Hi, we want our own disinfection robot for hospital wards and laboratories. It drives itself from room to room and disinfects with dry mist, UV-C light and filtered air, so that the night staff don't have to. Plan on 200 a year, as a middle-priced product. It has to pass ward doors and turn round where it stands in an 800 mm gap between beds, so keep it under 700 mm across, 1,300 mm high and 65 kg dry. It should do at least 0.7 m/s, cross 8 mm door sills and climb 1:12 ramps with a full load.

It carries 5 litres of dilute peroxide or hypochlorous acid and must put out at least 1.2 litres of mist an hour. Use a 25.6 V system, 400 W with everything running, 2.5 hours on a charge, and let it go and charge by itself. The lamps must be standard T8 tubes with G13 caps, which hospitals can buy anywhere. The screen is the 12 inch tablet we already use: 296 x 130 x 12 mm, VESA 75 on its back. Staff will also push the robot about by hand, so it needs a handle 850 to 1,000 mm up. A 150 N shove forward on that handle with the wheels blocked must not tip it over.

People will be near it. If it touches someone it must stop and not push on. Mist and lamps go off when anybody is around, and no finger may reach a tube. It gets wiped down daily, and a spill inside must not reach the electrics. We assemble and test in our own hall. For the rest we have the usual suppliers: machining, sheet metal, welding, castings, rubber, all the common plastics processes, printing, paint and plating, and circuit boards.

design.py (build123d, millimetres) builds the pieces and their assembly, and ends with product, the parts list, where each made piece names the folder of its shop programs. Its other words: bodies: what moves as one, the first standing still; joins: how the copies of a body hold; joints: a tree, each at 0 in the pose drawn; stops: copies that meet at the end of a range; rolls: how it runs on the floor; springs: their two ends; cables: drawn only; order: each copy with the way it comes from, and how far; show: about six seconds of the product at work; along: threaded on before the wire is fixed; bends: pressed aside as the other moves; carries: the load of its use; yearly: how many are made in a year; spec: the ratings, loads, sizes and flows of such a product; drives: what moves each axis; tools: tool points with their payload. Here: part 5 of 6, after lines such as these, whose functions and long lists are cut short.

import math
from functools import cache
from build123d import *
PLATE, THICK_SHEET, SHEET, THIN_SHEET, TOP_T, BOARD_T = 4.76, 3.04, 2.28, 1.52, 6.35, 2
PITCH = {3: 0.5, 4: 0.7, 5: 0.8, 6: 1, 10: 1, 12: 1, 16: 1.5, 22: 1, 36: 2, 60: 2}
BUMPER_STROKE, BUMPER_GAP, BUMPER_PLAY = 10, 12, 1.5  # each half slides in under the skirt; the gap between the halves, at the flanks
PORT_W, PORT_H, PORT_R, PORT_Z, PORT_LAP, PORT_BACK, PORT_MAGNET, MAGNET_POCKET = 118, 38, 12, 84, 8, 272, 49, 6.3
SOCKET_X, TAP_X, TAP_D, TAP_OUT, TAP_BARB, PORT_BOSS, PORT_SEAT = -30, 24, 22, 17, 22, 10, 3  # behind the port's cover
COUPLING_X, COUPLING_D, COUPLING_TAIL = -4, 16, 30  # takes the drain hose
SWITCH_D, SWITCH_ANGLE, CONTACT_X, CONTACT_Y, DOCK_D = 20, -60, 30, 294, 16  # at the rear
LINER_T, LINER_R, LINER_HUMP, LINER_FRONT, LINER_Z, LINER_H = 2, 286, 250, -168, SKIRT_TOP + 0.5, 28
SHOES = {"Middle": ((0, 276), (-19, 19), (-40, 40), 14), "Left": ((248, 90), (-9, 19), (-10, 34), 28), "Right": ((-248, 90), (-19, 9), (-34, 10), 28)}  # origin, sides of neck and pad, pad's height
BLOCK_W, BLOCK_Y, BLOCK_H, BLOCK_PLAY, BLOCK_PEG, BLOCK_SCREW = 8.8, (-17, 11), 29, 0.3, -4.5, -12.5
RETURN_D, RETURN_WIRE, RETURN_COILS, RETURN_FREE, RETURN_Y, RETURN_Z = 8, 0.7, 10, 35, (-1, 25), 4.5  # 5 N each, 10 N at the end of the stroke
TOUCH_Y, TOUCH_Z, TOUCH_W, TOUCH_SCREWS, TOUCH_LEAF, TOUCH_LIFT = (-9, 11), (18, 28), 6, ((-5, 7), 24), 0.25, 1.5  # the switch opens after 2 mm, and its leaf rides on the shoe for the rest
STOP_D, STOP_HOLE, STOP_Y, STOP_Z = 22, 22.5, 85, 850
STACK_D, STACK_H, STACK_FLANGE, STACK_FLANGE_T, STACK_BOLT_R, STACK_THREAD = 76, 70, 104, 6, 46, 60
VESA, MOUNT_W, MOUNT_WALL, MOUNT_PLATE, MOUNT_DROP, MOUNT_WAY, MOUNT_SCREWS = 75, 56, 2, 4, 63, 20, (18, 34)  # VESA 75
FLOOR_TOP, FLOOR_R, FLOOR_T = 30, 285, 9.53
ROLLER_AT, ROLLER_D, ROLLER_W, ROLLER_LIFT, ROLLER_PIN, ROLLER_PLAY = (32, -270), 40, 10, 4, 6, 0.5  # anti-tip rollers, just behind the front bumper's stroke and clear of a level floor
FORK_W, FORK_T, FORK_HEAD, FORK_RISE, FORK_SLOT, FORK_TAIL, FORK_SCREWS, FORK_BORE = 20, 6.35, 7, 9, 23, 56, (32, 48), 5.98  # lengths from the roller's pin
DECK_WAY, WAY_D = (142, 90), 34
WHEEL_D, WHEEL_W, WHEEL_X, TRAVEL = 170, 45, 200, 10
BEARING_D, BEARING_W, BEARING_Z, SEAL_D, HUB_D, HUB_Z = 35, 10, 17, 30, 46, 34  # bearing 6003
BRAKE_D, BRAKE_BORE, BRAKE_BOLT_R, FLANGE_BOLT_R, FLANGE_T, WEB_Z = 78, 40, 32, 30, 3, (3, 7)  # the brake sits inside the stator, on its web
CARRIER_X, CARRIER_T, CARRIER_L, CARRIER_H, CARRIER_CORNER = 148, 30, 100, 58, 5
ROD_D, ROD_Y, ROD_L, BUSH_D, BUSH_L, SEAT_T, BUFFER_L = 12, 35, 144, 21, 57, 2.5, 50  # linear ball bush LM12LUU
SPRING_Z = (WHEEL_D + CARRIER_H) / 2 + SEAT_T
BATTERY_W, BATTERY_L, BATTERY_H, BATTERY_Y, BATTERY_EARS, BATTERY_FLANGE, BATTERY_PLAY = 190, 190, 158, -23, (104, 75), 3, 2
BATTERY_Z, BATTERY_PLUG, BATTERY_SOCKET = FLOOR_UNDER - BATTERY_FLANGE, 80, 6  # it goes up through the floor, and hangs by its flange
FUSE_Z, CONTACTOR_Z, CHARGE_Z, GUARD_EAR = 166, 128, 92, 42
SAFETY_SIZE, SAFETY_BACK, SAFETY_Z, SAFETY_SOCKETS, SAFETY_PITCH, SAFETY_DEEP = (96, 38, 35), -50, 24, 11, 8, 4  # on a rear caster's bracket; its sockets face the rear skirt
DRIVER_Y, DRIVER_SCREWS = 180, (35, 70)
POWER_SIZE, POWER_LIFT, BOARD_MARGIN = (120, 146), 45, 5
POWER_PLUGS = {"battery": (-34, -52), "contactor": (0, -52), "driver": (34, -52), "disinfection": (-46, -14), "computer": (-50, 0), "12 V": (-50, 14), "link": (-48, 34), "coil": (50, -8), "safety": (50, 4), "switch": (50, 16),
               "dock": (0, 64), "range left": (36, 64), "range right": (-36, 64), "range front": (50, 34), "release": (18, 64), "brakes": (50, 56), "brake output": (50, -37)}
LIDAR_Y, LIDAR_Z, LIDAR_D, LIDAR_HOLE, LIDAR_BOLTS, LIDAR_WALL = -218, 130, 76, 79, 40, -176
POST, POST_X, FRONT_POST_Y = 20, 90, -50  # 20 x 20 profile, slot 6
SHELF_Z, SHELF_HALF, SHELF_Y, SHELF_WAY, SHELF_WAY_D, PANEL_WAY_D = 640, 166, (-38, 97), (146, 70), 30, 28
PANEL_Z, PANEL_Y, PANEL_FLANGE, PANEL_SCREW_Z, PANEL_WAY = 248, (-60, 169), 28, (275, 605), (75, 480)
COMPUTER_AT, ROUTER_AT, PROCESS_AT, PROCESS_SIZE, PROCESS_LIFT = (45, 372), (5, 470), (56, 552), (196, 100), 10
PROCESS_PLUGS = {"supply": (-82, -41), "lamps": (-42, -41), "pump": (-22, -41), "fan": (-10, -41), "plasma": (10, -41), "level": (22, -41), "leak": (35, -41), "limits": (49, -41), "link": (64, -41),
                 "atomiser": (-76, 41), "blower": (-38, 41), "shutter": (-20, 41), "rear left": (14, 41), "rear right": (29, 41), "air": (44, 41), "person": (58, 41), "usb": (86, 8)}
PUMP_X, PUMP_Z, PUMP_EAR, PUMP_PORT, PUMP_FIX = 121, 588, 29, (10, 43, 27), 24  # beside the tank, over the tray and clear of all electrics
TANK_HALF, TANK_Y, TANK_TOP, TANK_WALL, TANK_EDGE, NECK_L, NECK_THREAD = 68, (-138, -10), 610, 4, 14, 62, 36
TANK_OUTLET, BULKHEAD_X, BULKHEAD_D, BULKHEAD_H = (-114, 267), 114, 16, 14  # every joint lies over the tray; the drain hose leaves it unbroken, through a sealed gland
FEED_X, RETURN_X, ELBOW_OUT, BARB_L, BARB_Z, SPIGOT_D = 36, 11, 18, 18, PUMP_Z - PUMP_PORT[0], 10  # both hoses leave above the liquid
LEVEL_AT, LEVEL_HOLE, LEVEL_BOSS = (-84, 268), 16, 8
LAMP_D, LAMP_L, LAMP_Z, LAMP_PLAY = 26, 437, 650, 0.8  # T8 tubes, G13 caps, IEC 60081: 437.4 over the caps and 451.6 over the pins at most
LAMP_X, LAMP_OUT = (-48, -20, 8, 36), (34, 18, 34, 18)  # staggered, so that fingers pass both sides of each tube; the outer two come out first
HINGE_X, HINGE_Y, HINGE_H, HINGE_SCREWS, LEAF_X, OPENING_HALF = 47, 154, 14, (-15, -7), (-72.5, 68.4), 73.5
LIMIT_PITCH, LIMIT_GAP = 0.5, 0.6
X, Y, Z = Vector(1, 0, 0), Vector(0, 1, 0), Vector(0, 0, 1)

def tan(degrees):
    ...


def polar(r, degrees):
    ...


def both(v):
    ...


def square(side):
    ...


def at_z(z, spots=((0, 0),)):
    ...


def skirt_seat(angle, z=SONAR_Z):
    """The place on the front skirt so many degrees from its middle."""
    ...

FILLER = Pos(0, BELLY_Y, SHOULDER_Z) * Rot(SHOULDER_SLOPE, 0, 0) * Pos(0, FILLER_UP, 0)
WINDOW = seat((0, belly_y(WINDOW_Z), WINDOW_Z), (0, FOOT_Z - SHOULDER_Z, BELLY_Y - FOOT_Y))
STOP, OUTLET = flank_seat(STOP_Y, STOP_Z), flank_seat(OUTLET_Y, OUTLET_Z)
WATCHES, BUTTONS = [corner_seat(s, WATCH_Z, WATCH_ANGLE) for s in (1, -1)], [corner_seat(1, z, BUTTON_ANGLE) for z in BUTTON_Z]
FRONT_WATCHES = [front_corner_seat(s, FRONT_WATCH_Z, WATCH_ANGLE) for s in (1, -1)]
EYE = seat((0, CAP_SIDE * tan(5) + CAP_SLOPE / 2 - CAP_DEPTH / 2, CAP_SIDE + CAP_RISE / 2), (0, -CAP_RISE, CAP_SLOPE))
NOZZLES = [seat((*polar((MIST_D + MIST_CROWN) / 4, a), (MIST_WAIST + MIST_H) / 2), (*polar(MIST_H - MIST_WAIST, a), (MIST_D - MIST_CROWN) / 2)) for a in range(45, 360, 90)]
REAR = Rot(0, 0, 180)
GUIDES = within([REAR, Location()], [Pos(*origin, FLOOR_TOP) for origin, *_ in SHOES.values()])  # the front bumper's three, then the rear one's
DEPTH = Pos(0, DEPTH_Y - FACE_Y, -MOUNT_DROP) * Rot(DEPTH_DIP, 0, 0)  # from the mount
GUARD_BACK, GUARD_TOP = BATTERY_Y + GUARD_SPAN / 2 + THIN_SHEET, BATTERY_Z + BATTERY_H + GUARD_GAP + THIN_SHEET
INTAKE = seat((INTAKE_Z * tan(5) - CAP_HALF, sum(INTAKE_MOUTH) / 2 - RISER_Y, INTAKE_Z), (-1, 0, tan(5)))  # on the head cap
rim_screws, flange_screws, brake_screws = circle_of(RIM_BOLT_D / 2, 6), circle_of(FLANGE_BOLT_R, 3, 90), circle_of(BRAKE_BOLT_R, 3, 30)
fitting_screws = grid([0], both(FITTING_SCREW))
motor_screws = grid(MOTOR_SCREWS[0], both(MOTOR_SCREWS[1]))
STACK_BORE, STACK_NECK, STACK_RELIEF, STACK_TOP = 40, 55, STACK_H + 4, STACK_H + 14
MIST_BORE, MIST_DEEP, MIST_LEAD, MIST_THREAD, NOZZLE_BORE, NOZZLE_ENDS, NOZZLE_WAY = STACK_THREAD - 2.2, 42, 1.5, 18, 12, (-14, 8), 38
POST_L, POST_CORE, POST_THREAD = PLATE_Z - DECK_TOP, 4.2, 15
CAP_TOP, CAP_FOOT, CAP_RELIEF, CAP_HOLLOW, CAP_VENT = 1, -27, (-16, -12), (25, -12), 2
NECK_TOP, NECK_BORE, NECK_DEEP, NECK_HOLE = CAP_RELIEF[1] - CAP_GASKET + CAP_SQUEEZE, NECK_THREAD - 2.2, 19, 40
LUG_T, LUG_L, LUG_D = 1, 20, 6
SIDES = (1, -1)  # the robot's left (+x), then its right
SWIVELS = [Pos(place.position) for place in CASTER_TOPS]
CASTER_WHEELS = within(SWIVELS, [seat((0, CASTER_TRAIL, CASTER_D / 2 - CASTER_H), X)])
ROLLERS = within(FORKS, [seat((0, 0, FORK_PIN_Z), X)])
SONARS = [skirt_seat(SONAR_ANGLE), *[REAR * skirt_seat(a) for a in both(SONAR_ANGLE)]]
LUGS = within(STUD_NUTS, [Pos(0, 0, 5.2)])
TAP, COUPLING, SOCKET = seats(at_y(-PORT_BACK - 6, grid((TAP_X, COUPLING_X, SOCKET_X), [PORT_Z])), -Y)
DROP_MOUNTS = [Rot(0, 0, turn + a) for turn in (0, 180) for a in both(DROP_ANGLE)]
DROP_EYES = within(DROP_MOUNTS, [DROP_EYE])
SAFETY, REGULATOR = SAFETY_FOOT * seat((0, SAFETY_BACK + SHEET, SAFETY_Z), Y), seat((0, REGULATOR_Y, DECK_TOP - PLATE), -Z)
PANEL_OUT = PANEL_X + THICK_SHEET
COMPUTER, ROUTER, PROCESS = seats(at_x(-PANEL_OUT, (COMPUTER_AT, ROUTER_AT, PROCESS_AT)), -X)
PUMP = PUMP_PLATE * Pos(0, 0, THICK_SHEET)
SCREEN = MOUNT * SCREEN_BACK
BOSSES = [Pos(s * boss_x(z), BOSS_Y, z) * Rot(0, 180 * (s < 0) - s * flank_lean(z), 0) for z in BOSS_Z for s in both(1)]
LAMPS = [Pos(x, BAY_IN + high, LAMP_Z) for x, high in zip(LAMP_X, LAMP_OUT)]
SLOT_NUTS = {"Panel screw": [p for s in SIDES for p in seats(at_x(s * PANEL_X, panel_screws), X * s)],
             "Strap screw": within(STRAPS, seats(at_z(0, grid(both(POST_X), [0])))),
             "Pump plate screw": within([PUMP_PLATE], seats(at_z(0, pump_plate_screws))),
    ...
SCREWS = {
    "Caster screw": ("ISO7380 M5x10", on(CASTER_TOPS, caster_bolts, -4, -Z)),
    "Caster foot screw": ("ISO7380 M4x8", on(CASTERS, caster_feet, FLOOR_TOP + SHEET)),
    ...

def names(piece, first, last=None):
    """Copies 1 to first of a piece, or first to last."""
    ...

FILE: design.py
def put(what, way=None, travel=0, **more):
    """A step of assembly: what comes from that way."""
    return {"put": [what] if isinstance(what, str) else what, **({"from": list(way), "travel": travel} if way else {}), **more}


def group(name, steps, way, travel):
    """Built aside, then put in as one."""
    return [{"group": name, "steps": steps}, put("@" + name, way, travel)]


def out(place):
    return Plane(place).z_dir

def drive(name, first=1, last=None):
    """Steps that drive these screws, those of one direction together."""
    size, places = SCREWS[name]
    ways = {}
    for k in range(first, (last or len(places)) + 1):
        ways.setdefault(tuple(round(v, 4) + 0.0 for v in out(places[k - 1])), []).append(f"{name}-{k}")
    return [put(some, way, float(size.split("x")[-1]) + 12) for way, some in ways.items()]


def made(name, material, finish, **more):
    return {name: {"folder": name.lower().replace(" ", "_"), "material": material, "finish": finish, **more}}


def bought(name, sold_as, finish=None, grams=None, **more):
    return {name: {"bought": sold_as, **({"finish": finish} if finish else {}), **({"grams": grams} if grams else {}), **more}}


def threads(d, points, way, male=False, pitch=None):
    return [{"male": male, "d": d, "pitch": pitch or PITCH[d], "from": list(p), "to": list(p + way)} for p in points]


WHITE, TEAL, BLACK, GREY = "#eceef0 plastic", "#7cc0cf plastic", "black plastic", "#8d9094 plastic"
BAR, ALU_SHEET, STEEL, STAINLESS = "aluminium 6061-T6", "aluminium 5052-H32", "steel DC01", "stainless steel 304"
CASTER = "swivel plate caster, 75 mm polyurethane wheel, 500 N, ball races"
BRAKE = "spring-applied holding brake 5 N m with splined hub, 24 V 8 W"
DRAIN_TAP = "PVDF panel plug valve M22x1 with FKM seals and 6 mm hose tails"
LIDAR = "360 degree lidar with brushless motor and index encoder, 12 m, 5 V 2.5 W"
GEARMOTOR = "geared DC motor 24 V 5 W, 5 rpm, self-locking 100:1 worm and a spur stage"
HUB_MOTOR = "frameless outer-rotor BLDC motor 126 x 22, 27 slots, 30 poles, Hall sensors, 24 V 150 W"
TABLET = "touch screen 12 inch with microphone, 12 V 10 W, VESA 75"
CAMERA = "person-detecting camera, USB 5 V 2 W"
BUTTON = "emergency stop button 22 mm, latching, two NC contacts 24 V 3 A"
AIR_FILTER = "particle and carbon filter 121 x 121 x 40 with pull tab and foam sealing strip"
TOUCH = "sealed subminiature microswitch with leaf, NC, 24 V 0.1 A, potted leads"
VENT_FILTER = "self-adhesive activated-carbon filter mat 40 x 130 x 8"
pieces = {
    **made("Floor plate", "mild steel S235", "black paint"), **made("Deck", ALU_SHEET, "aluminium"), **made("Caster bracket", STEEL, "zinc steel"),
    **made("Base post", BAR, "aluminium"), **made("Liner post", BAR, "aluminium"), **made("Roof post", BAR, "aluminium"), **made("Guard post", BAR, "aluminium"),
    **made("Skirt bracket", STEEL, "zinc steel"), **made("Stop bracket", STEEL, "zinc steel"), **made("Pump plate", ALU_SHEET, "aluminium"), **made("Drop mount", "PA12", BLACK),
    **made("Axle", "alloy steel 42CrMo4", "steel"), **made("Rim", BAR, "aluminium"), **made("Hub cover", BAR, "aluminium"), **made("Carrier", BAR, "aluminium"),
    **made("Axle clamp", "mild steel S235", "zinc steel"), **made("Trim weight", "mild steel S235", "zinc steel"), **made("Bridge", ALU_SHEET, "aluminium"), **made("Spring", "spring steel", "blackened steel"),
    **made("Battery guard", STEEL, "zinc steel"), **made("Lidar bracket", STEEL, "zinc steel"), **made("Power board", "FR4", "green plastic"), **made("Process board", "FR4", "green plastic"),
    **made("Front skirt", "ABS", WHITE), **made("Rear skirt", "ABS", WHITE), **made("Bumper", "ABS", TEAL), **made("Slit liner", "ABS", BLACK), **made("Base cover", "ABS", WHITE),
    **made("Foot ring", "acrylic", TEAL), **made("Port bezel", "PA12", "#55585c plastic"), **made("Port cover", "PA12", WHITE), **made("Contact block", "PA12", BLACK), **made("Charge contact", "brass C360", "nickel"),
    **made("Tower post", "aluminium 6063-T6", "aluminium"), **made("Ballast panel", ALU_SHEET, "aluminium"), **made("Control panel", ALU_SHEET, "aluminium"), **made("Shelf", ALU_SHEET, "aluminium"),
    **made("Drip tray", "HDPE", GREY), **made("Tank", "HDPE", "#dfe3e0 plastic"), **made("Front strap", STAINLESS, "stainless steel"), **made("Rear strap", STAINLESS, "stainless steel"),
    **made("Filler neck", "HDPE", WHITE, threads=threads(NECK_THREAD, at_z(NECK_TOP), Z * -NECK_DEEP)), **made("Filler cap", "PP", WHITE, threads=threads(NECK_THREAD, at_z(CAP_FOOT), Z * (CAP_RELIEF[0] - CAP_FOOT), True)),
    **made("Chamber floor", "PP", GREY), **made("Chamber lid", "PP", GREY), **made("Chamber tube", "PP", "#dfe3e0 plastic"), **made("Standpipe", "PP", GREY), **made("Riser", "PP", GREY), **made("Baffle", "PP", GREY),
    **made("Stack", "PP", WHITE, threads=threads(STACK_THREAD, at_z(STACK_TOP), Z * (STACK_RELIEF - STACK_TOP), True)), **made("Mist head", "PP", WHITE, threads=threads(STACK_THREAD, at_z(MIST_LEAD), Z * (MIST_THREAD - MIST_LEAD))), **made("Nozzle", "PP", GREY),
    **made("Reflector", ALU_SHEET, "aluminium"), **made("Bay floor", ALU_SHEET, "aluminium"), **made("Bay ceiling", ALU_SHEET, "aluminium"), **made("Lamp guard", STAINLESS, "stainless steel"),
    **made("Hinge block", BAR, "aluminium"), **made("Shutter leaf", ALU_SHEET, "#eceef0 paint"), **made("Shutter seal", "rubber EPDM", "grey rubber"),
    **made("Air duct", "ABS V0", GREY), **made("Filter door", "PA12", WHITE), **made("Outlet duct", "ABS V0", GREY), **made("Outlet hood", "ABS V0", GREY), **made("Outlet gasket", "foam", "dark grey rubber"),
    **made("Shell bracket", STEEL, "zinc steel"), **made("Shell boss", "ASA", WHITE),
    **made("Front shell", "ASA", WHITE), **made("Rear shell", "ASA", WHITE), **made("Window", "PC", "#8e9194 plastic"), **made("Screen mount", "PA12", GREY),
    **made("Handle", STAINLESS, "stainless steel"), **made("Handle plate", ALU_SHEET, "#eceef0 paint"), **made("Top plate", ALU_SHEET, "#eceef0 paint"), **made("Vent filter", "foam", "black rubber"), **made("Head cap", "ASA", WHITE),
    **made("Middle shoe", "PA12", BLACK), **made("Left shoe", "PA12", BLACK), **made("Right shoe", "PA12", BLACK), **made("Switch block", "PA12", BLACK), **made("Bumper spring", STAINLESS, "stainless steel"),
    **made("Controller bracket", STEEL, "zinc steel"), **made("Roof bridge", ALU_SHEET, "aluminium"),
    **made("Intake duct", "PA12", GREY), **made("Intake horn", "PA12", GREY), **made("Intake gasket", "foam", "dark grey rubber"), **made("Intake filter", "foam", "black rubber"),
    **made("Roller fork", BAR, "black anodised aluminium"), **bought("Roller pin", "ISO2338 6x20"),
    **bought("Anti-tip roller", "polyamide wheel 40 x 10, plain bore for a 6 mm axle, 500 N", BLACK, 14, material="PA6"),
    **bought("Caster plate", CASTER, "zinc steel", 170), **bought("Caster fork", CASTER, "zinc steel", 190), **bought("Caster wheel", CASTER, "dark grey rubber", 120),
    **bought("Key", "parallel key DIN 6885 A 6x6x12", "steel", 3), **bought("Stator", HUB_MOTOR, "copper", 1250),
    **bought("Magnet ring", HUB_MOTOR, "steel", 400), **bought("Tyre", "polyurethane tyre 170 x 45", "black rubber", 380, material="rubber"),
    **bought("Encoder head", "magnetic encoder read head, 4096 counts, 5 V", "green plastic", 4), **bought("Encoder ring", "magnetic encoder pole ring 48 x 68 on a steel back", BLACK, 35, threads=threads(3, at_z(BEARING_Z, flange_screws), Z * -FLANGE_T)),
    **bought("Brake", BRAKE, "blackened steel", 340, threads=threads(3, at_z(WEB_Z[0], brake_screws), Z * -7)), **bought("Brake hub", BRAKE, "steel", 85, threads=threads(3, at_z(-BEARING_Z, flange_screws), Z * FLANGE_T)),
    **bought("Bearing inner ring", "BEARING 6003"), **bought("Bearing outer ring", "BEARING 6003"),
    **bought("Shaft seal", "lip seal 17x30x5 NBR", "black rubber", 5, material="rubber NBR"), **bought("Hub plug", "end cover 30x5 NBR", "black rubber", 6, material="rubber NBR"),
    **bought("Guide bush", "linear ball bush LM12LUU 12x21x57, sealed", "steel", 80), **bought("Spring seat", "ISO7089 M12"), **bought("Rod washer", "heavy washer DIN 7349, 6.4 x 17 x 3", "zinc steel", 5),
    **bought("Guide rod", "hardened ground shaft 12 h6 x 148, one end stepped to 9 h7 x 4, both ends tapped M6", "steel", 122, threads=threads(6, at_z(-4), Z * 18) + threads(6, at_z(ROD_L), Z * -14)),
    **bought("Rebound stop", "polyurethane buffer ring 12x24x16", "#c9772b rubber", 7, material="rubber"),
    **bought("Bump stop", "rubber buffer 20x50 with M6 stud", "black rubber", 24, threads=threads(6, at_z(0), Z * 8, True)),
    **bought("Drop sensor", "time-of-flight drop sensor 12 mm, snap-in, 10 ms, with switching output, 24 V", BLACK, 8), **bought("Dock receiver", "infrared dock receiver 16 mm, three zones, snap-in, 5 V", BLACK, 8),
    **bought("Safety controller", "safety controller 24 V 3 W: two-channel stop, monitored reset, two 8k2 loop inputs, five digital inputs; quick-stop, forward-inhibit, reverse-inhibit and delayed outputs", "#e0b81c plastic", 180),
    **bought("Regulator", "sealed buck-boost converter, 18 to 36 V in, 24 V 15 A out", "aluminium", 300),
    **bought("Reset button", "push button 16 mm, snap-in, one NO contact 24 V 3 A", "#2c6fb0 plastic", 8), **bought("Release button", "push button 16 mm, snap-in, one NO contact 24 V 3 A", "#e0b81c plastic", 8),
    **bought("Battery", "LiFePO4 battery pack 25.6 V 45 Ah with BMS protection, thermistor, charge port and CAN fuel gauge", "#2c4a7c plastic", 10700),
    **bought("Clinch nut", "CLINCH M3"), **bought("Caster nut", "CLINCH M5"), **bought("Magnet", "MAGNET 6x3"), **bought("Contact washer", "large washer ISO 7093 M6", "stainless steel", 2.8),
    **{f"{where} grommet": {"bought": f"open grommet for a {d} mm hole", "finish": "black rubber", "material": "rubber EPDM", "grams": 2} for where, d in (("Deck", WAY_D), ("Panel", PANEL_WAY_D), ("Shelf", SHELF_WAY_D))},
    **bought("Main fuse", "fuse holder with 40 A fuse, 32 V", BLACK, 60), **bought("Charge fuse", "15 A fuse with blocking diode, 32 V", BLACK, 60), **bought("Contactor", "safety contactor 24 V 60 A, coil 3 W", BLACK, 180),
    **bought("Wheel driver", "two-channel BLDC servo driver 24 V, 15 A rated, 30 A peak, CAN, brake output; quick-stop, forward-inhibit, reverse-inhibit and safe-torque-off inputs", "#30343a paint", 430),
    **{name: {"bought": f"hexagon spacer M3x{length} male-female", "finish": "nickel", "grams": length / 5, "threads": threads(3, at_z(0), Z * -5, True) + threads(3, at_z(length), Z * -7)}
       for name, length in (("Long spacer", POWER_LIFT), ("Short spacer", PROCESS_LIFT))},
    **bought("Lidar base", LIDAR, BLACK, 120, threads=threads(3, at_z(0, square(LIDAR_BOLTS)), Z * 7)), **bought("Lidar head", LIDAR, "#66696d plastic", 70),
    **bought("Service socket", "USB panel socket 16 mm, snap-in", BLACK, 10), **bought("Contact nut", "ISO7040 M6"),
    **bought("Stud nut", "ISO4032 M6", "brass", material="brass"), **bought("Spring washer", "DIN137 M6"), **bought("Ring lug", "tinned copper crimp lug M6, 4 mm2", "nickel", 2, material="copper"),
    **bought("Range sensor", "ultrasonic range sensor 22 mm in a snap-in sleeve, 5 V", BLACK, 14), **bought("Main switch", "round rocker switch 20 mm, snap-in, 24 V 6 A", BLACK, 8),
    **bought("Bumper switch", TOUCH, BLACK, 3), **bought("Bumper switch leaf", TOUCH, "stainless steel", 0.2, material="stainless spring steel 301", flexible=True),
    **bought("Guide sleeve", "flanged stainless spacer 4.4 x 7 x 10.5, flange 12 x 1.5", "stainless steel", 3, material=STAINLESS),
    **bought("Slot nut", "T-slot nut M4 with spring ball, slot 6", "zinc steel", 2, threads=threads(4, at_z(-0.5), Z * -4.8)),
    **bought("Computer", "fanless navigation computer with IMU and CAN, 24 V 25 W", "#30343a paint", 850), **bought("Router", "Wi-Fi and 4G router, 12 V 4 W", "#30343a paint", 130),
    **bought("Ballast", "electronic ballast for a 25 W UV-C tube, 24 V DC 28 W", "white paint", 140), **bought("Pump", "reversible peristaltic pump 24 V 5 W, 60 ml/min, with 4000 h tube", "#2c6fb0 plastic", 130),
    **bought("Cap gasket", "flat gasket 34x44x1.5 FKM", "black rubber", 2, material="rubber FKM"),
    **bought("Feed barb", "PP hose barb 4 mm, M10x1, sealing thread", WHITE, 2, material="PP", threads=threads(10, at_z(0), Z * -8, True)),
    **bought("Feed spigot", "spin-weld elbow, hose barb 4 mm, for a dip tube", WHITE, 4, material="HDPE"), **bought("Return spigot", "spin-weld elbow, hose barb 8 mm", WHITE, 4, material="HDPE"),
    **bought("Drain spigot", "spin-weld hose barb 6 mm for a dip tube", WHITE, 2, material="HDPE"), **bought("Leak sensor", "potted leak sensor puck 30 mm, weighted, 5 V", BLACK, 40),
    **bought("Drain tap", DRAIN_TAP, WHITE, 16, threads=threads(TAP_D, at_z(-3), Z * 8.5, True)), **bought("Drain tap plug", DRAIN_TAP, "#2c6fb0 plastic", 6), **bought("Drain tap nut", "panel nut M22x1", BLACK, 3, threads=threads(TAP_D, at_z(0), Z * 5)),
    **bought("Drain coupling", "PVDF self-sealing panel quick coupling M16x1.5, 6 mm hose tail, with plug and 1.5 m of drain hose", WHITE, 9, threads=threads(COUPLING_D, at_z(0), Z * -14, True)),
    **bought("Drain coupling nut", "panel nut M16x1.5", BLACK, 2, threads=threads(COUPLING_D, at_z(0), Z * 4)),
    **bought("Bulkhead", "low PVDF gland M16x1.5 with FKM insert for an 8 mm hose, IP68", WHITE, 6, threads=threads(BULKHEAD_D, at_z(0), Z * -9, True)),
    **bought("Bulkhead gasket", "flat gasket 16x20x1 FKM", "black rubber", 0.3, material="rubber FKM"),
    **bought("Drain", "PVDF tray drain M10x1 with 4 mm hose barb", WHITE, 2, threads=threads(10, at_z(0), Z * -8, True)),
    **bought("Drain gasket", "flat gasket 10x16x1 FKM", "black rubber", 0.3, material="rubber FKM"), **bought("Head gasket", "flat gasket 61x74x3 FKM", "black rubber", 7, material="rubber FKM"),
    **bought("Sensor boss", "spin-weld boss M10x1", WHITE, 4, material="HDPE", threads=threads(10, at_z(LEVEL_BOSS), Z * -12)),
    **bought("Level sensor", "optical level sensor, PP, M10x1 sealing thread, 5 V", BLACK, 8, threads=threads(10, at_z(0), Z * -12, True)), **bought("Atomiser", "ultrasonic atomiser, six discs, 1.7 MHz, 1.5 l/h, 24 V 130 W, dry-run cut-out", "stainless steel", 380),
    **bought("Chamber O-ring", "ORING 114x3", material="rubber FKM"), **bought("Riser O-ring", "ORING 44x2.5", material="rubber FKM"), **bought("Tie nut", "ISO10511 M4"), **bought("Wing nut", "DIN315 M4"), **bought("Gland", "GLAND M12"),
    **bought("Blower", "sealed blower 75 x 30 with outlet flange, 24 V 7 W", BLACK, 105), **bought("Blower seal", "self-adhesive foam ring 48 x 60 x 3", "dark grey rubber", 0.5, material="foam"),
    **bought("Left vent mat", VENT_FILTER, "black rubber", 3, material="foam"), **bought("Right vent mat", VENT_FILTER, "black rubber", 3, material="foam"),
    **bought("Seam seal", "self-adhesive closed-cell foam tape 3 x 1.5", "dark grey rubber", 0.5, material="foam"),
    **{name: {"bought": f"G13 lamp holder {high} mm high, with sprung contacts and lead collar", "finish": WHITE, "grams": high / 4 + 4, "threads": threads(3, at_z(0), Z * 8)} for name, high in zip(("Tall lamp holder", "Lamp holder"), LAMP_OUT)},
    **bought("UV lamp", "UV-C tube lamp T8 25 W G13, 254 nm", "#c9d6ff glass", 70, material="glass"),
    **bought("Shutter bush", "flanged polymer bush 6x8x5", "#d8c98a plastic", 0.4, material="acetal (POM)"), **bought("Shutter pin", "ISO2338 6x20"),
    **bought("Limit switch", "inductive limit switch M5x0.5, 1.2 mm on all metals, 24 V", "nickel", 2, threads=threads(5, at_z(0), Z * -16, True, LIMIT_PITCH)), **bought("Limit switch nut", "ISO4035 M5x0.5"),
    **bought("Shutter motor", GEARMOTOR, "zinc steel", 165, threads=threads(3, at_z(0, motor_screws), Z * 6)), **bought("Shutter motor shaft", GEARMOTOR, "steel", 7),
    **bought("Fan", "high-pressure fan 120 x 38, 250 Pa, 24 V 15 W", BLACK, 330), **bought("Plasma cell", "enclosed plasma air cell with its generator, 24 V 8 W", "stainless steel", 320),
    **bought("Cell socket", "two-pole spring contact socket 8 mm, snap-in, 24 V 2 A", BLACK, 2), **bought("Catalyst", "manganese dioxide honeycomb 62 x 79 x 20, breaks down ozone and peroxide", "#3a3632 paint", 35),
    **bought("Filter", AIR_FILTER, "#f4f1e6 plastic", 110), **bought("Filter strip", AIR_FILTER, "dark grey rubber", 1, material="foam"),
    **bought("Screen", TABLET, BLACK, 560, threads=threads(4, at_z(0, square(VESA)), Z * 7)), **bought("Screen glass", TABLET, "#4a35d0 plastic", 110),
    **bought("Depth camera", "stereo depth camera, USB 5 V 2 W", "#55585c paint", 65), **bought("Speaker", "boxed speaker 8 ohm 3 W", BLACK, 45),
    **bought("Stop button", BUTTON, "#8a1420 plastic", 40, threads=threads(STOP_D, at_z(0), Z * -14, True)), **bought("Stop button nut", "panel nut M22x1", BLACK, 3, threads=threads(STOP_D, at_z(0), Z * 5)),
    **bought("Person sensor", "PIR person sensor, self-adhesive, 5 V", "#23262b plastic", 10), **bought("Presence sensor", "radar and PIR presence sensor 22 mm, 110 degrees, 8 m, snap-in, relay closed while nobody is seen, 24 V", "#23262b plastic", 18),
    **bought("Head camera", CAMERA, "#c4c7ca plastic", 110, threads=threads(3, at_z(0, fitting_screws), Z * 7)), **bought("Head camera lens", CAMERA, BLACK, 8),
    **bought("Air sensor", "peroxide, humidity and dust sensor, 5 V", "#c4c7ca plastic", 45, threads=threads(3, at_z(0, fitting_screws), Z * 7)),
    **{name: {"bought": size} for name, (size, _) in SCREWS.items()},
    **bought("Liner screw", SCREWS["Liner screw"][0], "blackened steel"),
}

bodies, joints, joins, drives, stops, springs, rolling = {"frame": ["Floor plate-1"]}, [], [], [], [], [], []
order, last = [put("Floor plate-1")], []  # last: what goes in at the end, and so comes out by itself

for k, (swivel, wheel) in enumerate(zip(SWIVELS, CASTER_WHEELS), 1):
    bodies |= {f"caster {k} fork": [f"Caster fork-{k}"], f"caster {k} wheel": [f"Caster wheel-{k}"]}
    joints += [{"name": f"caster {k} swivel", "type": "hinge", "on": "frame", "moves": f"caster {k} fork", "at": list(swivel.position), "axis": [0, 0, 1]},
               {"name": f"caster {k} roll", "type": "hinge", "on": f"caster {k} fork", "moves": f"caster {k} wheel", "at": list(wheel.position), "axis": [1, 0, 0]}]
    rolling.append([f"caster {k} roll", f"Caster wheel-{k}"])
    joins += [[nut, f"Caster bracket-{k}", "press"] for nut in names("Caster nut", 4 * k - 3, 4 * k)]
    order += group(f"caster bracket {k}", [put(f"Caster bracket-{k}"), put(names("Caster nut", 4 * k - 3, 4 * k), Z, 5)], Z, 20)
    last += [put([f"Caster {part}-{k}" for part in ("plate", "fork", "wheel")], -Z, 80), *drive("Caster screw", 4 * k - 3, 4 * k)]
for k, roller in enumerate(ROLLERS, 1):
    bodies[f"roller {k}"] = [f"Anti-tip roller-{k}"]
    joints.append({"name": f"roller {k}", "type": "hinge", "on": "frame", "moves": f"roller {k}", "at": list(roller.position), "axis": [1, 0, 0]})
    joins.append([f"Roller pin-{k}", f"Roller fork-{k}", "press"])
    last += [*group(f"roller {k}", [put(f"Roller fork-{k}"), put(f"Anti-tip roller-{k}", -Y, ROLLER_D), put(f"Roller pin-{k}", X, FORK_W + 5)], -Z, ROLLER_D), *drive("Roller fork screw", 2 * k - 1, 2 * k)]
order += [*drive("Caster foot screw"), put(names("Skirt bracket", 6), Z, 20), *drive("Skirt foot screw"), put(names("Trim weight", 4)[::2], Z, 20), put(names("Trim weight", 4)[1::2], Z, 20), *drive("Weight screw"), put(names("Guide rod", 4), Z, 20), put(names("Rebound stop", 4), Z, ROD_L + 5)]

for k, (side, s) in enumerate(zip(("left", "right"), SIDES), 1):
    inner, outer, way = 2 * k - 1, 2 * k, X * s
    bodies[f"{side} carrier"] = [*[f"{p}-{k}" for p in ("Carrier", "Axle", "Axle clamp", "Key", "Stator", "Brake", "Encoder head")], *names("Brake screw", 3 * k - 2, 3 * k),
                                 *[name for p in ("Bearing inner ring", "Clamp screw", "Guide bush", "Spring seat") for name in names(p, inner, outer)]]
    bodies[f"{side} wheel"] = [*[f"{p}-{k}" for p in ("Rim", "Tyre", "Magnet ring", "Brake hub", "Encoder ring", "Shaft seal", "Hub plug")], *names("Hub cover", inner, outer), *names("Bearing outer ring", inner, outer),
                               *names("Hub screw", 12 * k - 11, 12 * k), *names("Flange screw", 6 * k - 5, 6 * k)]
    joints += [{"name": f"{side} suspension", "type": "slide", "on": "frame", "moves": f"{side} carrier", "at": [s * CARRIER_X, 0, WHEEL_D / 2], "axis": [0, 0, 1], "range": list(both(TRAVEL)), "holds_by": "load"},
               {"name": f"{side} wheel", "type": "hinge", "on": f"{side} carrier", "moves": f"{side} wheel", "at": [s * WHEEL_X, 0, WHEEL_D / 2], "axis": [1, 0, 0]}]
    stops += [{"joint": f"{side} suspension", "at": TRAVEL, "between": [f"Carrier-{k}", f"Bump stop-{k}"]}, {"joint": f"{side} suspension", "at": -TRAVEL, "between": [f"Carrier-{k}", f"Rebound stop-{outer}"]}]
    springs += [{"copy": f"Spring-{n}", "from": ["frame", [s * CARRIER_X, y, FLOOR_TOP + ROD_L]], "to": [f"{side} carrier", [s * CARRIER_X, y, SPRING_Z]]} for n, y in zip((inner, outer), both(ROD_Y))]
    drives.append({"joint": f"{side} wheel", "by": [f"Stator-{k}", f"Magnet ring-{k}"], "rated": 5, "peak": 12, "speed": 540, "brake": True})
    rolling.append([f"{side} wheel", f"Tyre-{k}"])
    joins += [[f"Key-{k}", f"Axle-{k}", "press"], [f"Stator-{k}", f"Axle-{k}", "press"], [f"Encoder head-{k}", f"Stator-{k}", "glue"], [f"Magnet ring-{k}", f"Rim-{k}", "glue"], [f"Tyre-{k}", f"Rim-{k}", "glue"],
              [f"Shaft seal-{k}", f"Hub cover-{inner}", "press"], [f"Hub plug-{k}", f"Hub cover-{outer}", "press"],
              *[[f"Bearing inner ring-{n}", f"Axle-{k}", "press"] for n in (inner, outer)], *[[f"Bearing outer ring-{n}", f"Hub cover-{n}", "press"] for n in (inner, outer)],
              *[[bush, f"Carrier-{k}", "glue"] for bush in names("Guide bush", inner, outer)], *[[f"Rebound stop-{n}", f"Guide rod-{n}", "press"] for n in (inner, outer)]]
    hub = [put(f"Axle-{k}"), put(f"Key-{k}", -Z, 10), *group(f"{side} stator", [put(f"Stator-{k}"), put(f"Brake-{k}", -way, 25), *drive("Brake screw", 3 * k - 2, 3 * k)], way, 45), put(f"Encoder head-{k}", way, 25),
           *group(f"{side} inner cover", [put(f"Hub cover-{inner}"), put([f"Bearing inner ring-{inner}", f"Bearing outer ring-{inner}"], way, 15), put(f"Shaft seal-{k}", -way, 10),
                                          put(f"Brake hub-{k}", way, 10), *drive("Flange screw", 6 * k - 5, 6 * k - 3)], -way, 65),
           *group(f"{side} rotor", [put(f"Rim-{k}"), put(f"Magnet ring-{k}", way, 35), put(f"Tyre-{k}", way, 45)], way, 55), *drive("Hub screw", 12 * k - 11, 12 * k - 6),
           *group(f"{side} outer cover", [put(f"Hub cover-{outer}"), put([f"Bearing inner ring-{outer}", f"Bearing outer ring-{outer}"], -way, 15), put(f"Encoder ring-{k}", -way, 10), *drive("Flange screw", 6 * k - 2, 6 * k)], way, 20),
           *drive("Hub screw", 12 * k - 5, 12 * k), put(f"Hub plug-{k}", way, 10)]
    carrier = [put(f"Carrier-{k}"), put(names("Guide bush", inner, outer), Z, BUSH_L + 5)]
    last += [*group(f"{side} hub motor", hub, -Z, 155), put(f"Axle clamp-{k}", -Z, 60), *drive("Clamp screw", inner, outer)]
    order += [*group(f"{side} slide", carrier, Z, 125), put(names("Spring seat", inner, outer), Z, 65), put(names("Spring", inner, outer), Z, 65), *group(f"{side} bridge", [put(f"Bridge-{k}"), put(f"Bump stop-{k}", -Z, 12)], Z, 55)]

bends, bumper_switches = [], []
for k, (half, way) in enumerate((("front", -Y), ("rear", Y)), 1):
    shoes, guides = [f"{where} shoe-{k}" for where in SHOES], range(3 * k - 2, 3 * k + 1)
    bodies[f"{half} bumper"] = [f"Bumper-{k}", *shoes, *names("Guide sleeve", 6 * k - 5, 6 * k), *names("Shoe screw", 6 * k - 5, 6 * k)]
    joints.append({"name": f"{half} bumper", "type": "slide", "on": "frame", "moves": f"{half} bumper", "at": list(GUIDES[3 * k - 3].position), "axis": list(-way), "range": [0, BUMPER_STROKE]})
    stops += [{"joint": f"{half} bumper", "at": end, "between": [f"Guide sleeve-{6 * k - 5}", "Floor plate-1"]} for end in (0, BUMPER_STROKE)]
    joins += [[shoe, f"Bumper-{k}", "glue"] for shoe in shoes]
    for n, shoe in zip(guides, shoes):
        back, front = (list((GUIDES[n - 1] * Pos(0, y, RETURN_Z)).position) for y in RETURN_Y)
        springs.append({"copy": f"Bumper spring-{n}", "from": ["frame", back], "to": [f"{half} bumper", front]})
        bends.append([f"Bumper switch leaf-{n}", shoe])
        bumper_switches += group(f"bumper switch {n}", [put(f"Switch block-{n}"), put([f"Bumper switch-{n}", f"Bumper switch leaf-{n}"], Plane(GUIDES[n - 1]).x_dir, 10), *drive("Bumper switch screw", 2 * n - 1, 2 * n)], Z, 10)
    last += [put(names("Bumper spring", guides[0], guides[-1]), way, 10), *group(f"{half} bumper", [put(f"Bumper-{k}"), put(shoes, -way, 20)], way, 250),
             put(names("Guide sleeve", 6 * k - 5, 6 * k), -Z, 10), *drive("Shoe screw", 6 * k - 5, 6 * k)]

bodies |= {"lidar head": ["Lidar head-1"], "tap plug": ["Drain tap plug-1"],
           "shutter": ["Shutter leaf-1", "Shutter seal-1", "Shutter pin-1", "Shutter motor shaft-1", *names("Hinge block", 2), *names("Hinge set screw", 2), *names("Leaf screw", 4)]}
joints += [{"name": "lidar", "type": "hinge", "on": "frame", "moves": "lidar head", "at": [0, LIDAR_Y, LIDAR_Z], "axis": [0, 0, 1]},
           {"name": "shutter", "type": "hinge", "on": "frame", "moves": "shutter", "at": [HINGE_X, HINGE_Y, LAMP_Z], "axis": [0, 0, -1], "range": [0, 90]},
           {"name": "drain tap", "type": "hinge", "on": "frame", "moves": "tap plug", "at": list(TAP.position), "axis": [0, 1, 0], "holds_by": ["Drain tap plug-1", "Drain tap-1"]}]
stops.append({"joint": "shutter", "at": 90, "between": ["Shutter leaf-1", "Shutter stop-1"]})
drives += [{"joint": "lidar", "by": ["Lidar base-1", "Lidar head-1"], "rated": 0.01, "peak": 0.02, "speed": 3600, "brake": False},
           {"joint": "shutter", "by": ["Shutter motor-1", "Shutter motor shaft-1"], "rated": 1.5, "peak": 2.5, "speed": 30, "brake": True}]  # it has no brake, its worm locks itself
joins += [["Port bezel-1", "Front skirt-1", "glue"], ["Contact block-1", "Rear skirt-1", "glue"], ["Service socket-1", "Port bezel-1", "snap"], *[[f"Magnet-{n}", "Port bezel-1" if n < 3 else "Port cover-1", "glue"] for n in range(1, 5)],
          *[[f"Magnet-{n}", f"Magnet-{n + 2}", "magnet"] for n in (1, 2)],
          *[[nut, "Battery guard-1", "press"] for nut in names("Clinch nut", 6)], *[[f"{sheet} grommet-{n}", f"{sheet}-1", "snap"] for sheet in ("Deck", "Shelf") for n in (1, 2)],
          ["Panel grommet-1", "Ballast panel-1", "snap"], ["Panel grommet-2", "Control panel-1", "snap"], ["Dock receiver-1", "Contact block-1", "snap"],
          *[[f"Drop mount-{n}", "Base cover-1", "glue"] for n in range(1, 5)], *[[f"Drop sensor-{n}", f"Drop mount-{n}", "snap"] for n in range(1, 5)],
          *[[unit, "Rear shell-1", "snap"] for unit in ("Reset button-1", "Release button-1", *names("Presence sensor", 2))],
          ["Range sensor-1", "Front skirt-1", "snap"], *[[unit, "Rear skirt-1", "snap"] for unit in ("Range sensor-2", "Range sensor-3", "Main switch-1")],
          *[[mat, "Rear shell-1", "glue"] for mat in ("Left vent mat-1", "Right vent mat-1", *names("Seam seal", 2))],
          ["Blower seal-1", "Blower-1", "glue"], ["Intake horn-1", "Intake duct-1", "glue"], ["Intake filter-1", "Intake horn-1", "glue"], ["Intake gasket-1", "Head cap-1", "glue"],
          *[[boss, "Front skirt-1", "glue"] for boss in names("Shell boss", 7, 10)], *[[piece, "Outlet hood-1", "glue"] for piece in ("Catalyst-1", "Outlet duct-1")], ["Outlet gasket-1", "Rear shell-1", "glue"],
          ["Tank-1", "Drip tray-1", "rests"], ["Filter strip-1", "Filter-1", "glue"], ["Atomiser-1", "Chamber floor-1", "rests"], ["Leak sensor-1", "Drip tray-1", "rests"], ["Cell socket-1", "Air duct-1", "snap"],
          *[[piece, "Tank-1", "weld"] for piece in ("Filler neck-1", "Feed spigot-1", "Return spigot-1", "Drain spigot-1", "Sensor boss-1")], *[[nozzle, "Mist head-1", "weld"] for nozzle in names("Nozzle", 4)],  # spin welds
          ["Standpipe-1", "Chamber floor-1", "weld"], ["Riser-1", "Chamber lid-1", "weld"], ["Baffle-1", "Riser-1", "weld"],  # hot-gas welds
          *[[f"UV lamp-{first + (n - 1) // 2 * 2}", f"{holder}-{n}", "snap"] for first, holder in enumerate(("Tall lamp holder", "Lamp holder"), 1) for n in range(1, 5)],  # a quarter turn locks the pins behind sprung contacts
          ["Shutter bush-1", "Bay floor-1", "press"], ["Shutter bush-2", "Bay ceiling-1", "press"],
          *[[piece, "Front shell-1", "glue"] for piece in (*names("Shell boss", 6), "Window-1")], ["Shutter seal-1", "Shutter leaf-1", "glue"], ["Shutter seal-2", "Rear shell-1", "glue"],
          *[[unit, "Front shell-1", "snap"] for unit in names("Presence sensor", 3, 4)], ["Vent filter-1", "Top plate-1", "glue"], ["Person sensor-1", "Head cap-1", "glue"]]

lamp_bay = [put("Reflector-1"), put(names("Tall lamp holder", 4) + names("Lamp holder", 4), Y, 75), *drive("Holder screw"),
            *group("bay floor", [put("Bay floor-1"), put("Shutter bush-1", Z, 8), put(names("Limit switch", 2), -Z, 10), put(names("Limit switch nut", 2), -Z, 20), *drive("Shutter stop", 1, 1)], Y, 75),
            *group("bay ceiling", [put("Bay ceiling-1"), put("Shutter bush-2", -Z, 8), *drive("Shutter stop", 2, 2), put(["Shutter motor-1", "Shutter motor shaft-1"], Z, 25), *drive("Motor screw")], Y, 75),
            *drive("Bay screw"), put(names("Guard post", 4), Y, 75), *drive("Guard post screw"), put("Hinge block-2", path=[[0, 0, -16], [0, 30, 0]]), put("Hinge block-1", Y, 30), put("Shutter pin-1", -Z, 45), *drive("Hinge set screw")]
chamber = [put("Shelf-1"), put(names("Shelf grommet", 2), Z, 10), put(names("Shell bracket", 3, 4), -Z, 10), *drive("Bracket screw", 5, 8),
           *group("chamber floor", [put("Chamber floor-1"), put("Standpipe-1", Z, 50), put("Feed barb-1", -Z, 12), put("Chamber O-ring-1", Z, 50)], Z, 40), put("Chamber tube-1", Z, 50),
           *drive("Tie rod"), put(names("Tie nut", 4), -Z, 12)]
lid = [put("Chamber lid-1"), put("Riser-1", Z, 70), put("Baffle-1", -Z, 10), put("Chamber O-ring-2", -Z, 60), put("Gland-1", Z, 12),
       *group("blower", [put("Blower-1"), put("Blower seal-1", Y, 10)], Z, 10), *drive("Blower screw", 1, 2),
       *group("intake", [put("Intake duct-1"), put("Intake horn-1", Z, 12), put("Intake filter-1", -X, 20)], Z, 80), *drive("Blower screw", 3, 4)]
tank = [put("Tank-1"), put("Filler neck-1", out(FILLER), 10), put(["Feed spigot-1", "Return spigot-1"], Y, 25), put(["Drain spigot-1", "Sensor boss-1"], X, 25), put("Level sensor-1", X, 20)]
air_duct = [put("Air duct-1"), put("Cell socket-1", -Z, 15), put("Fan-1", -Y, 10), *group("outlet", [put("Outlet hood-1"), put("Outlet duct-1", -Y, 10), put("Catalyst-1", X, 35)], -Y, 10), *drive("Fan screw")]
base_cover = [put("Base cover-1"), *[step for n, (mount, eye) in enumerate(zip(DROP_MOUNTS, DROP_EYES), 1) for step in
                                     group(f"drop sensor {n}", [put(f"Drop mount-{n}"), put(f"Drop sensor-{n}", out(eye), 45)], -Z, 30)]]
screen = [put("Screen mount-1"), put(["Screen-1", "Screen glass-1"], out(SCREEN), 10), *drive("Screen screw"), put("Depth camera-1", -out(DEPTH), 10), *drive("Camera screw")]
front_shell = [put("Front shell-1"), put("Window-1", -out(WINDOW), 15), *[put(f"Presence sensor-{n}", out(place), 30) for n, place in enumerate(FRONT_WATCHES, 3)], *[put(f"Shell boss-{n}", -Plane(place).x_dir, 15) for n, place in enumerate(BOSSES, 1)], *group("screen", screen, -Y, 15), *drive("Mount screw")]
rear_shell = [put("Rear shell-1"), put("Outlet gasket-1", -out(OUTLET), 10), put(["Left vent mat-1", "Right vent mat-1", *names("Seam seal", 2)], -Y, 15), put("Stop button-1", out(STOP), 50), put("Stop button nut-1", -out(STOP), 45),
              *[put(unit, out(place), 30) for unit, place in zip(("Reset button-1", "Release button-1", *names("Presence sensor", 2)), BUTTONS + WATCHES)]]
head_cap = [put("Head cap-1"), put("Intake gasket-1", -out(INTAKE), 10), put("Person sensor-1", out(EYE), 20), put(["Head camera-1", "Head camera lens-1"], Z, 10), put("Air sensor-1", Z, 10), *drive("Fitting screw")]
front_skirt = [put("Front skirt-1"), put(names("Shell boss", 7, 10), -Z, 30), put("Port bezel-1", Y, 30), put("Service socket-1", -Y, 45), put(["Drain tap-1", "Drain tap plug-1"], Y, 25), put("Drain tap nut-1", -Y, 25),
               put("Drain coupling-1", -Y, 55), put("Drain coupling nut-1", Y, 30), put(names("Magnet", 2), -Y, 30),
               *group("port cover", [put("Port cover-1"), put(names("Magnet", 3, 4), Y, 8)], -Y, 30), put("Range sensor-1", out(SONARS[0]), 25)]
contacts = [put("Contact block-1"), put(names("Charge contact", 2), Y, 30), *[put(names(piece, 2), -Y, 24) for piece in ("Contact washer", "Stud nut", "Ring lug", "Spring washer", "Contact nut")], put("Dock receiver-1", Y, 22)]

rear_skirt = [put("Rear skirt-1"), *group("contacts", contacts, -Y, 30), *[put(f"Range sensor-{n}", out(SONARS[n - 1]), 25) for n in (2, 3)],
              put("Main switch-1", out(REAR * skirt_seat(SWITCH_ANGLE)), 25)]
order += [
    put(names("Rod washer", 4), -Z, 10), *drive("Rod foot screw"), *drive("Bridge screw"),
    *group("battery guard", [put("Battery guard-1"), put(names("Clinch nut", 6), -Y, 5)], Z, 165), *drive("Guard screw"),
    put(["Main fuse-1", "Contactor-1", "Charge fuse-1"], Y, 30), *drive("Switchgear screw"), put("Controller bracket-1", Z, 10), *drive("Controller screw", 1, 2),
    put("Wheel driver-1", Y, 160), *drive("Driver screw"), put(names("Long spacer", 4), Z, 10), put("Power board-1", Z, 15), *drive("Board screw", 1, 4),
    *group("lidar", [put("Lidar bracket-1"), put(["Lidar base-1", "Lidar head-1"], Z, 10), *drive("Lidar screw")], Z, 40), *drive("Lidar foot screw"), *bumper_switches, *drive("Switch block screw"),
    put(names("Base post", 6) + names("Liner post", 6), Z, 20), *drive("Base post screw"), *drive("Liner post screw"),
    put("Slit liner-1", Z, 75), *drive("Liner screw"),
    *group("tower frame", [put("Deck-1"), put(names("Deck grommet", 2), Z, 12), put("Regulator-1", -Z, 10), *drive("Regulator screw"), put(["Tower post-2", "Tower post-4"], Z, 10), put(["Tower post-1", "Tower post-3"], Z, 10),
                           *drive("Tower foot screw"), put(names("Slot nut", sum(map(len, SLOT_NUTS.values()))), Z, POST_L)], Z, 40), *drive("Deck screw"),
    *group("base cover", base_cover, Z, 800), put("Foot ring-1", Z, 750), *drive("Ring screw"), put(names("Shell bracket", 2), Z, 20), *drive("Bracket screw", 1, 4),
    put("Drip tray-1", Z, 750), put(names("Drain gasket", 2), Z, 30), put(names("Drain", 2), Z, 45), put("Bulkhead gasket-1", Z, 30), put("Bulkhead-1", Z, 45), put("Leak sensor-1", Z, 30),
    {"group": "air duct", "steps": air_duct}, put("@air duct", path=[[0, -25, 0], [0, 0, 750]]), *drive("Duct screw"),
    {"group": "lamp bay", "steps": lamp_bay}, put("@lamp bay", path=[[0, -5, 0], [0, 0, 600]]), *drive("Reflector screw"),
    *group("tank", tank, Z, 750), put("Front strap-1", -Y, 85), put("Rear strap-1", Y, 40), *drive("Strap screw"),
    *group("pump", [put("Pump plate-1"), put("Pump-1", -Y, 10), *drive("Pump screw")], -Y, 20), *drive("Pump plate screw"),
    *group("ballast panel", [put("Ballast panel-1"), put("Panel grommet-1", X, 10), put(names("Ballast", 4), X, 10), *drive("Ballast screw")], X, 120),
    *group("control panel", [put("Control panel-1"), put("Panel grommet-2", -X, 10), put(["Computer-1", "Router-1", *names("Short spacer", 6)], -X, 10), *drive("Computer screw"), *drive("Router screw"), put("Process board-1", -X, 10), *drive("Board screw", 5, 10)], -X, 20),
    *drive("Panel screw"), *group("mist chamber", chamber, Z, 380), *drive("Shelf screw"),
    *group("top plate", [put("Top plate-1"), put(names("Shell bracket", 5, 6), -Z, 10), *drive("Bracket screw", 9, 12), put("Speaker-1", Z, 10), *drive("Speaker screw"),
                         put("Stop bracket-1", -Z, 10), *drive("Stop bracket screw"), put("Vent filter-1", -Y, 15)], Z, 150), *drive("Top plate screw"),
    *group("front shell", front_shell, -Y, 250), *drive("Boss screw"), *group("rear shell", rear_shell, Y, 200), *drive("Rear shell screw"),
    *group("handle", [put("Handle plate-1"), put("Handle-1", Y, 10), *drive("Handle screw")], Y, 10), *drive("Handle plate screw"),
    *[put(f"UV lamp-{n}", Y, 70, turn={"at": list(LAMPS[n - 1].position), "axis": [0, 0, 1], "angle": 90}) for n in (2, 4, 1, 3)], put("Lamp guard-1", Y, 20), *drive("Lamp guard screw"),
    put("Shutter leaf-1", Y, 10), *drive("Leaf screw"), put(names("Shutter seal", 2), Y, 10),
    put("Plasma cell-1", Y, 95), put(["Filter-1", "Filter strip-1"], Y, 55), put("Filter door-1", Y, 25), *drive("Door screw"),
    put("Atomiser-1", Z, 320), *group("chamber lid", lid, Z, 210), put(names("Wing nut", 4), Z, 15),
    *group("roof bridge", [put("Roof bridge-1"), put(names("Roof post", 4), Z, 10), *drive("Roof post screw")], Z, 95), *drive("Roof bridge screw"),
    *group("head cap", head_cap, Z, 95), *group("stack", [put("Stack-1"), put("Riser O-ring-1", -Z, 10)], Z, 30), *drive("Stack screw"), put("Head gasket-1", Z, 15),
    *group("mist head", [put("Mist head-1"), *[put(f"Nozzle-{n}", out(place), 18) for n, place in enumerate(NOZZLES, 1)]], Z, 15),
    *group("filler cap", [put("Filler cap-1"), put("Cap gasket-1", -out(FILLER), 18)], out(FILLER), 35),
    *last, put("Battery-1", -Z, 165), *drive("Battery screw"), put("Safety controller-1", out(SAFETY), 130), *drive("Controller screw", 3, 4),
    *group("front skirt", front_skirt, -Y, 300), *drive("Skirt screw"), *drive("Front skirt screw"), *group("rear skirt", rear_skirt, Y, 300), *drive("Rear skirt screw"),
]


def lead(d, finish, *corners, carrier=None, riding=3):
    """A cable or hose along corners, bent at over three diameters; with carrier, its last corners ride on that body."""
    points = [Vector(c) for c in corners]
    ways = [(b - a).normalized() for a, b in zip(points, points[1:])]
    through = [(0, points[0], ways[0])]
    for k, (p, before, after) in enumerate(zip(points[1:], ways, ways[1:]), 1):
        run = 3.3 * d * tan(before.get_angle(after) / 2)
        through += [(k, p - before * run, before), (k + 0.5, p + after * run, after)]
    through.append((len(ways), points[-1], ways[-1]))
    return {"d": d, "finish": finish, "through": [[carrier if carrier and k > len(points) - riding else "frame", list(p), list(way)] for k, p, way in through]}


def power_plug(name, z, high=8, dx=0):
    """From a socket of the power board straight up to z."""
    x, y = POWER_PLUGS[name]
    return [(x + dx, DRIVER_Y + y, FLOOR_TOP + POWER_LIFT + BOARD_T + high), (x + dx, DRIVER_Y + y, z)]


def process_plug(name, x=-146, high=8):
    """From a socket of the process board straight out to x."""
    p = (PROCESS * Pos(*PROCESS_PLUGS[name], PROCESS_LIFT + BOARD_T + high)).position
    return [tuple(p), (x, p.Y, p.Z)]


def safety_plug(k, z):
    """From the k-th socket of the safety controller straight out, and up to z."""
    socket, bend = ((SAFETY * Pos(SAFETY_PITCH * (k - SAFETY_SOCKETS // 2), 0, SAFETY_SIZE[2] + run)).position for run in (-SAFETY_DEEP, 14))
    return [tuple(socket), tuple(bend), (bend.X, bend.Y, z)]


def touch_lead(n, k, z):
    """From the first or second lead of bumper switch n straight up to z."""
    p = (GUIDES[n - 1] * Pos((BLOCK_W + TOUCH_W) / 2, TOUCH_Y[0] + 2 + 4 * k, TOUCH_Z[1])).position
    return [tuple(p), (p.X, p.Y, z)]


def lane(way, side, k, *heights):
    """Upright, in the k-th place of a cable way on that side."""
    dx, dy = polar(9.5, 40 * k) if k else (0, 0)
    return [(side * way[0] + dx, way[1] + dy, z) for z in heights]


def across(k, *xs):
    """Level, in the k-th place of the side panels' cable way."""
    dy, dz = polar(8, 45 * k)
    return [(x, PANEL_WAY[0] + dy, PANEL_WAY[1] + dz) for x in xs]


def upward(k):
    return lane(SHELF_WAY, -1, k, 618, 680)


def left_flank(k):
    """From under the deck up the left side, behind the outlet duct, to above the shelf."""
    (x, y, _), = lane(DECK_WAY, 1, k, 0)
    return [(x, y, 200), (x, y, 238), (x + 4, y + 24, 266), (x + 4, y + 24, 560), *lane(SHELF_WAY, 1, k, 620, 680)]


def behind(place, *depths):
    return [tuple((place * Pos(0, 0, -depth)).position) for depth in depths]


RED, DARK, DATA, SAFE, HOSE = "red rubber", "black rubber", "grey rubber", "yellow rubber", "#e8e4d8 rubber"
COMPUTER_X, COMPUTER_LOW, COMPUTER_HIGH = -PANEL_OUT - 27, COMPUTER_AT[1] - 51, COMPUTER_AT[1] + 51
BATTERY_BACK, ROUTER_X = BATTERY_Y + BATTERY_L / 2 - BATTERY_SOCKET, -PANEL_OUT - 22
HOSE_X, ELBOW_Y, TAP_Y, LOOP_Z = (TANK_HALF + POST_X - POST / 2) / 2, TANK_Y[1] + ELBOW_OUT, TAP_OUT - PORT_BACK - 6, LINER_Z - 4
LUG_ENDS = [(place * Pos(0, LUG_L, LUG_D / 2 - LUG_T / 2)).position for place in LUGS]
PUMP_IN, PUMP_OUT = ((PUMP * Pos(-PUMP_PORT[2], v, PUMP_PORT[1])).position for v in both(PUMP_PORT[0]))
# Rails, all from the 25.6 V pack through the 40 A main fuse; the rear contacts charge the pack at 10 A through a 15 A fuse and a diode, and are dead to the touch:
#   25.6 V 2.4 A through a 5 A fuse and the main switch: computer, the power board's converters, and through a 1 A fuse the safety controller and the contactor's coil.
#   25.6 V 24 A switched by the contactor: wheel driver (20 A fuse), behind that fuse both brakes (0.7 A, 1 A fuse), and the regulator (15 A fuse).
#   24 V 12 A of 15 A, regulator: process board, whose own fuses are 7 A (atomiser), 6.3 A (lamps), 2.5 A (motors, plasma cell), 0.25 A and 0.5 A (sensors).
#   12 V 1.2 A of 3 A, power board: router and screen; lidar and cameras on the computer's USB, 5 V 1.5 A.
#   5 V 0.3 A, power board: range sensors and dock receiver; they are read there, and reach the process board by the I2C link. The pack reports charge and current by CAN.
# Safety controller: either contact of the stop button, the computer's heartbeat, or a broken lead gives the wheel driver a quick stop (2.4 m/s2, 145 mm from 0.8 m/s) and then
#   drops the contactor, which sets the brakes and cuts lamps and mist. After the stop button only the reset button closes it again.
#   A bumper (three NC switches and an 8k2 resistor in one loop) or a drop sensor gives the same quick stop, but leaves the contactor in: the front ones then hold the driver's
#   forward inhibit, the rear ones its reverse inhibit, so that the robot backs off by itself. The bumper is the last guard: lidar, depth camera and range sensors hold the robot
#   to 0.1 m/s within 300 mm of anything, and in reverse; it then stops in 3.5 of the 8 mm that the bumper has left after switching.
# The driver's brake output lifts both brakes, through a transistor on the power board, only while its motors hold; it sets them whenever the robot stands, with lamps and mist running.
# The release button frees both brakes from the pack, through a 1 A fuse, while it is held; the computer parks the robot with 5% of the charge left for that.
# Wheel driver (CAN from the computer): both hub motors, 12 A peak each; phases, Halls and encoder share one lead through the axle, the brake has its own.
# Process board (USB from the computer): atomiser 5.4 A, ballasts 4.5 A, blower, fan and plasma cell on low-side switches, pump and shutter motor on H-bridges;
#   inputs for level, leak, limit, person and air sensors and the lamps' voltage. Ahead of atomiser and lamps lies a relay that needs all four presence sensors clear (front and rear in series on each side) and a pulse
#   train from the processor; ahead of the lamps a second one that needs the shutter open. The speaker hangs on the screen's amplifier.
cables = [
    lead(6, RED, (BATTERY_PLUG, BATTERY_BACK, FUSE_Z), (BATTERY_PLUG, GUARD_BACK + 18, FUSE_Z), (35, GUARD_BACK + 18, FUSE_Z)),
    lead(6, RED, *power_plug("battery", FUSE_Z, 10, 3.6), (-30, GUARD_BACK + 24, FUSE_Z)),
    lead(6, DARK, *power_plug("battery", 130, 10, -3.6), (-BATTERY_PLUG, 128, FUSE_Z), (-BATTERY_PLUG, BATTERY_BACK, FUSE_Z)),
    *[lead(6, RED, *power_plug("contactor", CONTACTOR_Z, 10, dx), (dx, GUARD_BACK + 30, CONTACTOR_Z)) for dx in both(3.6)],
    lead(3, DARK, *power_plug("coil", 140), (24, 130, 140), (24, GUARD_BACK + 30, 140)),
    lead(6, RED, *power_plug("driver", 122, 10), (76, 128, 122), (76, 158, 45), (50, 158, 45)),
    *[lead(5, DARK, (s * 50, 142, 45), (s * 78, 142, 45), (s * 98, 122, 86), (s * 127, 106, 86), (s * 127, 76, 86), (s * 115, 50, 86), (s * 115, 0, 86), (s * (WHEEL_X - 10), 0, 86), (s * (WHEEL_X - 0.5), 0, 68), carrier=f"{side} carrier")
      for side, s in zip(("left", "right"), SIDES)],
    *[lead(2, DARK, *power_plug("brakes", 98, dx=s * 1.2), (s * 68, 228, 98), (s * 68, 176, 66), (s * 98, 122, 82), (s * 127, 106, 82), (s * 127, 76, 82), (s * 115, 50, 82), (s * 115, 0, 82.4),
           (s * (WHEEL_X - 13), 0, 82.4), (s * (WHEEL_X - 8), 0, 70), (s * (WHEEL_X - 1), 12, 70), (s * (WHEEL_X - 1), 19, 71.8), carrier=f"{side} carrier", riding=5) for side, s in zip(("left", "right"), SIDES)],
    lead(4, RED, LUG_ENDS[1], LUG_ENDS[1] + Z * 30, (66, 200, 134), (64, GUARD_BACK + 12, CHARGE_Z), (35, GUARD_BACK + 12, CHARGE_Z)),
    lead(4, RED, (-35, GUARD_BACK + 12, CHARGE_Z), (-BATTERY_PLUG, GUARD_BACK + 12, CHARGE_Z), (-BATTERY_PLUG, GUARD_BACK + 12, CONTACTOR_Z), (-BATTERY_PLUG, BATTERY_BACK, CONTACTOR_Z)),
    lead(4, DARK, LUG_ENDS[0], LUG_ENDS[0] + Z * 36, (BATTERY_PLUG, 205, 140), (BATTERY_PLUG, 115, CONTACTOR_Z), (BATTERY_PLUG, BATTERY_BACK, CONTACTOR_Z)),
    lead(3, DATA, (-BATTERY_PLUG, BATTERY_BACK + BATTERY_SOCKET, 60), (-BATTERY_PLUG, 126, 45), (-46, 126, 45)),
    lead(3, DARK, *behind(REAR * skirt_seat(SWITCH_ANGLE), 20, 36), (190, 132, 118), *power_plug("switch", 118)[::-1]),
    lead(2.5, DATA, (0, CONTACT_Y - 18, PORT_Z), (0, 264, PORT_Z), (0, 264, 112), *power_plug("dock", 112)[::-1]),
    *[lead(3, DATA, *behind(place, 20, 28), (s * 100, 230, 118), *power_plug(name, 118)[::-1]) for place, s, name in zip(SONARS[1:], SIDES, ("range left", "range right"))],
    lead(3, DATA, *behind(SONARS[0], 20, 28), (106, -200, 122), (90, -140, 122), (90, -140, 192), (90, 150, 192), *power_plug("range front", 165)[::-1]),
    lead(3, SAFE, *power_plug("safety", 156, 11), *safety_plug(0, 156)[::-1]),
    lead(3, SAFE, (50, 210, 45), (66, 210, 45), (66, 170, 150), (40, 200, 178), *safety_plug(1, 178)[::-1]),
    lead(2.5, DATA, (50, 172, 45), (64, 172, 45), (64, 150, 104), *power_plug("brake output", 104)[::-1]),
    lead(2.5, SAFE, *safety_plug(9, 142), *touch_lead(6, 0, 142)[::-1]),
    lead(2.5, SAFE, *touch_lead(6, 1, LOOP_Z), (-190, 180, LOOP_Z), (-90, 244, LOOP_Z), *touch_lead(4, 0, LOOP_Z)[::-1]),
    lead(2.5, SAFE, *touch_lead(4, 1, LOOP_Z), (90, 244, LOOP_Z), (190, 180, LOOP_Z), *touch_lead(5, 1, LOOP_Z)[::-1]),
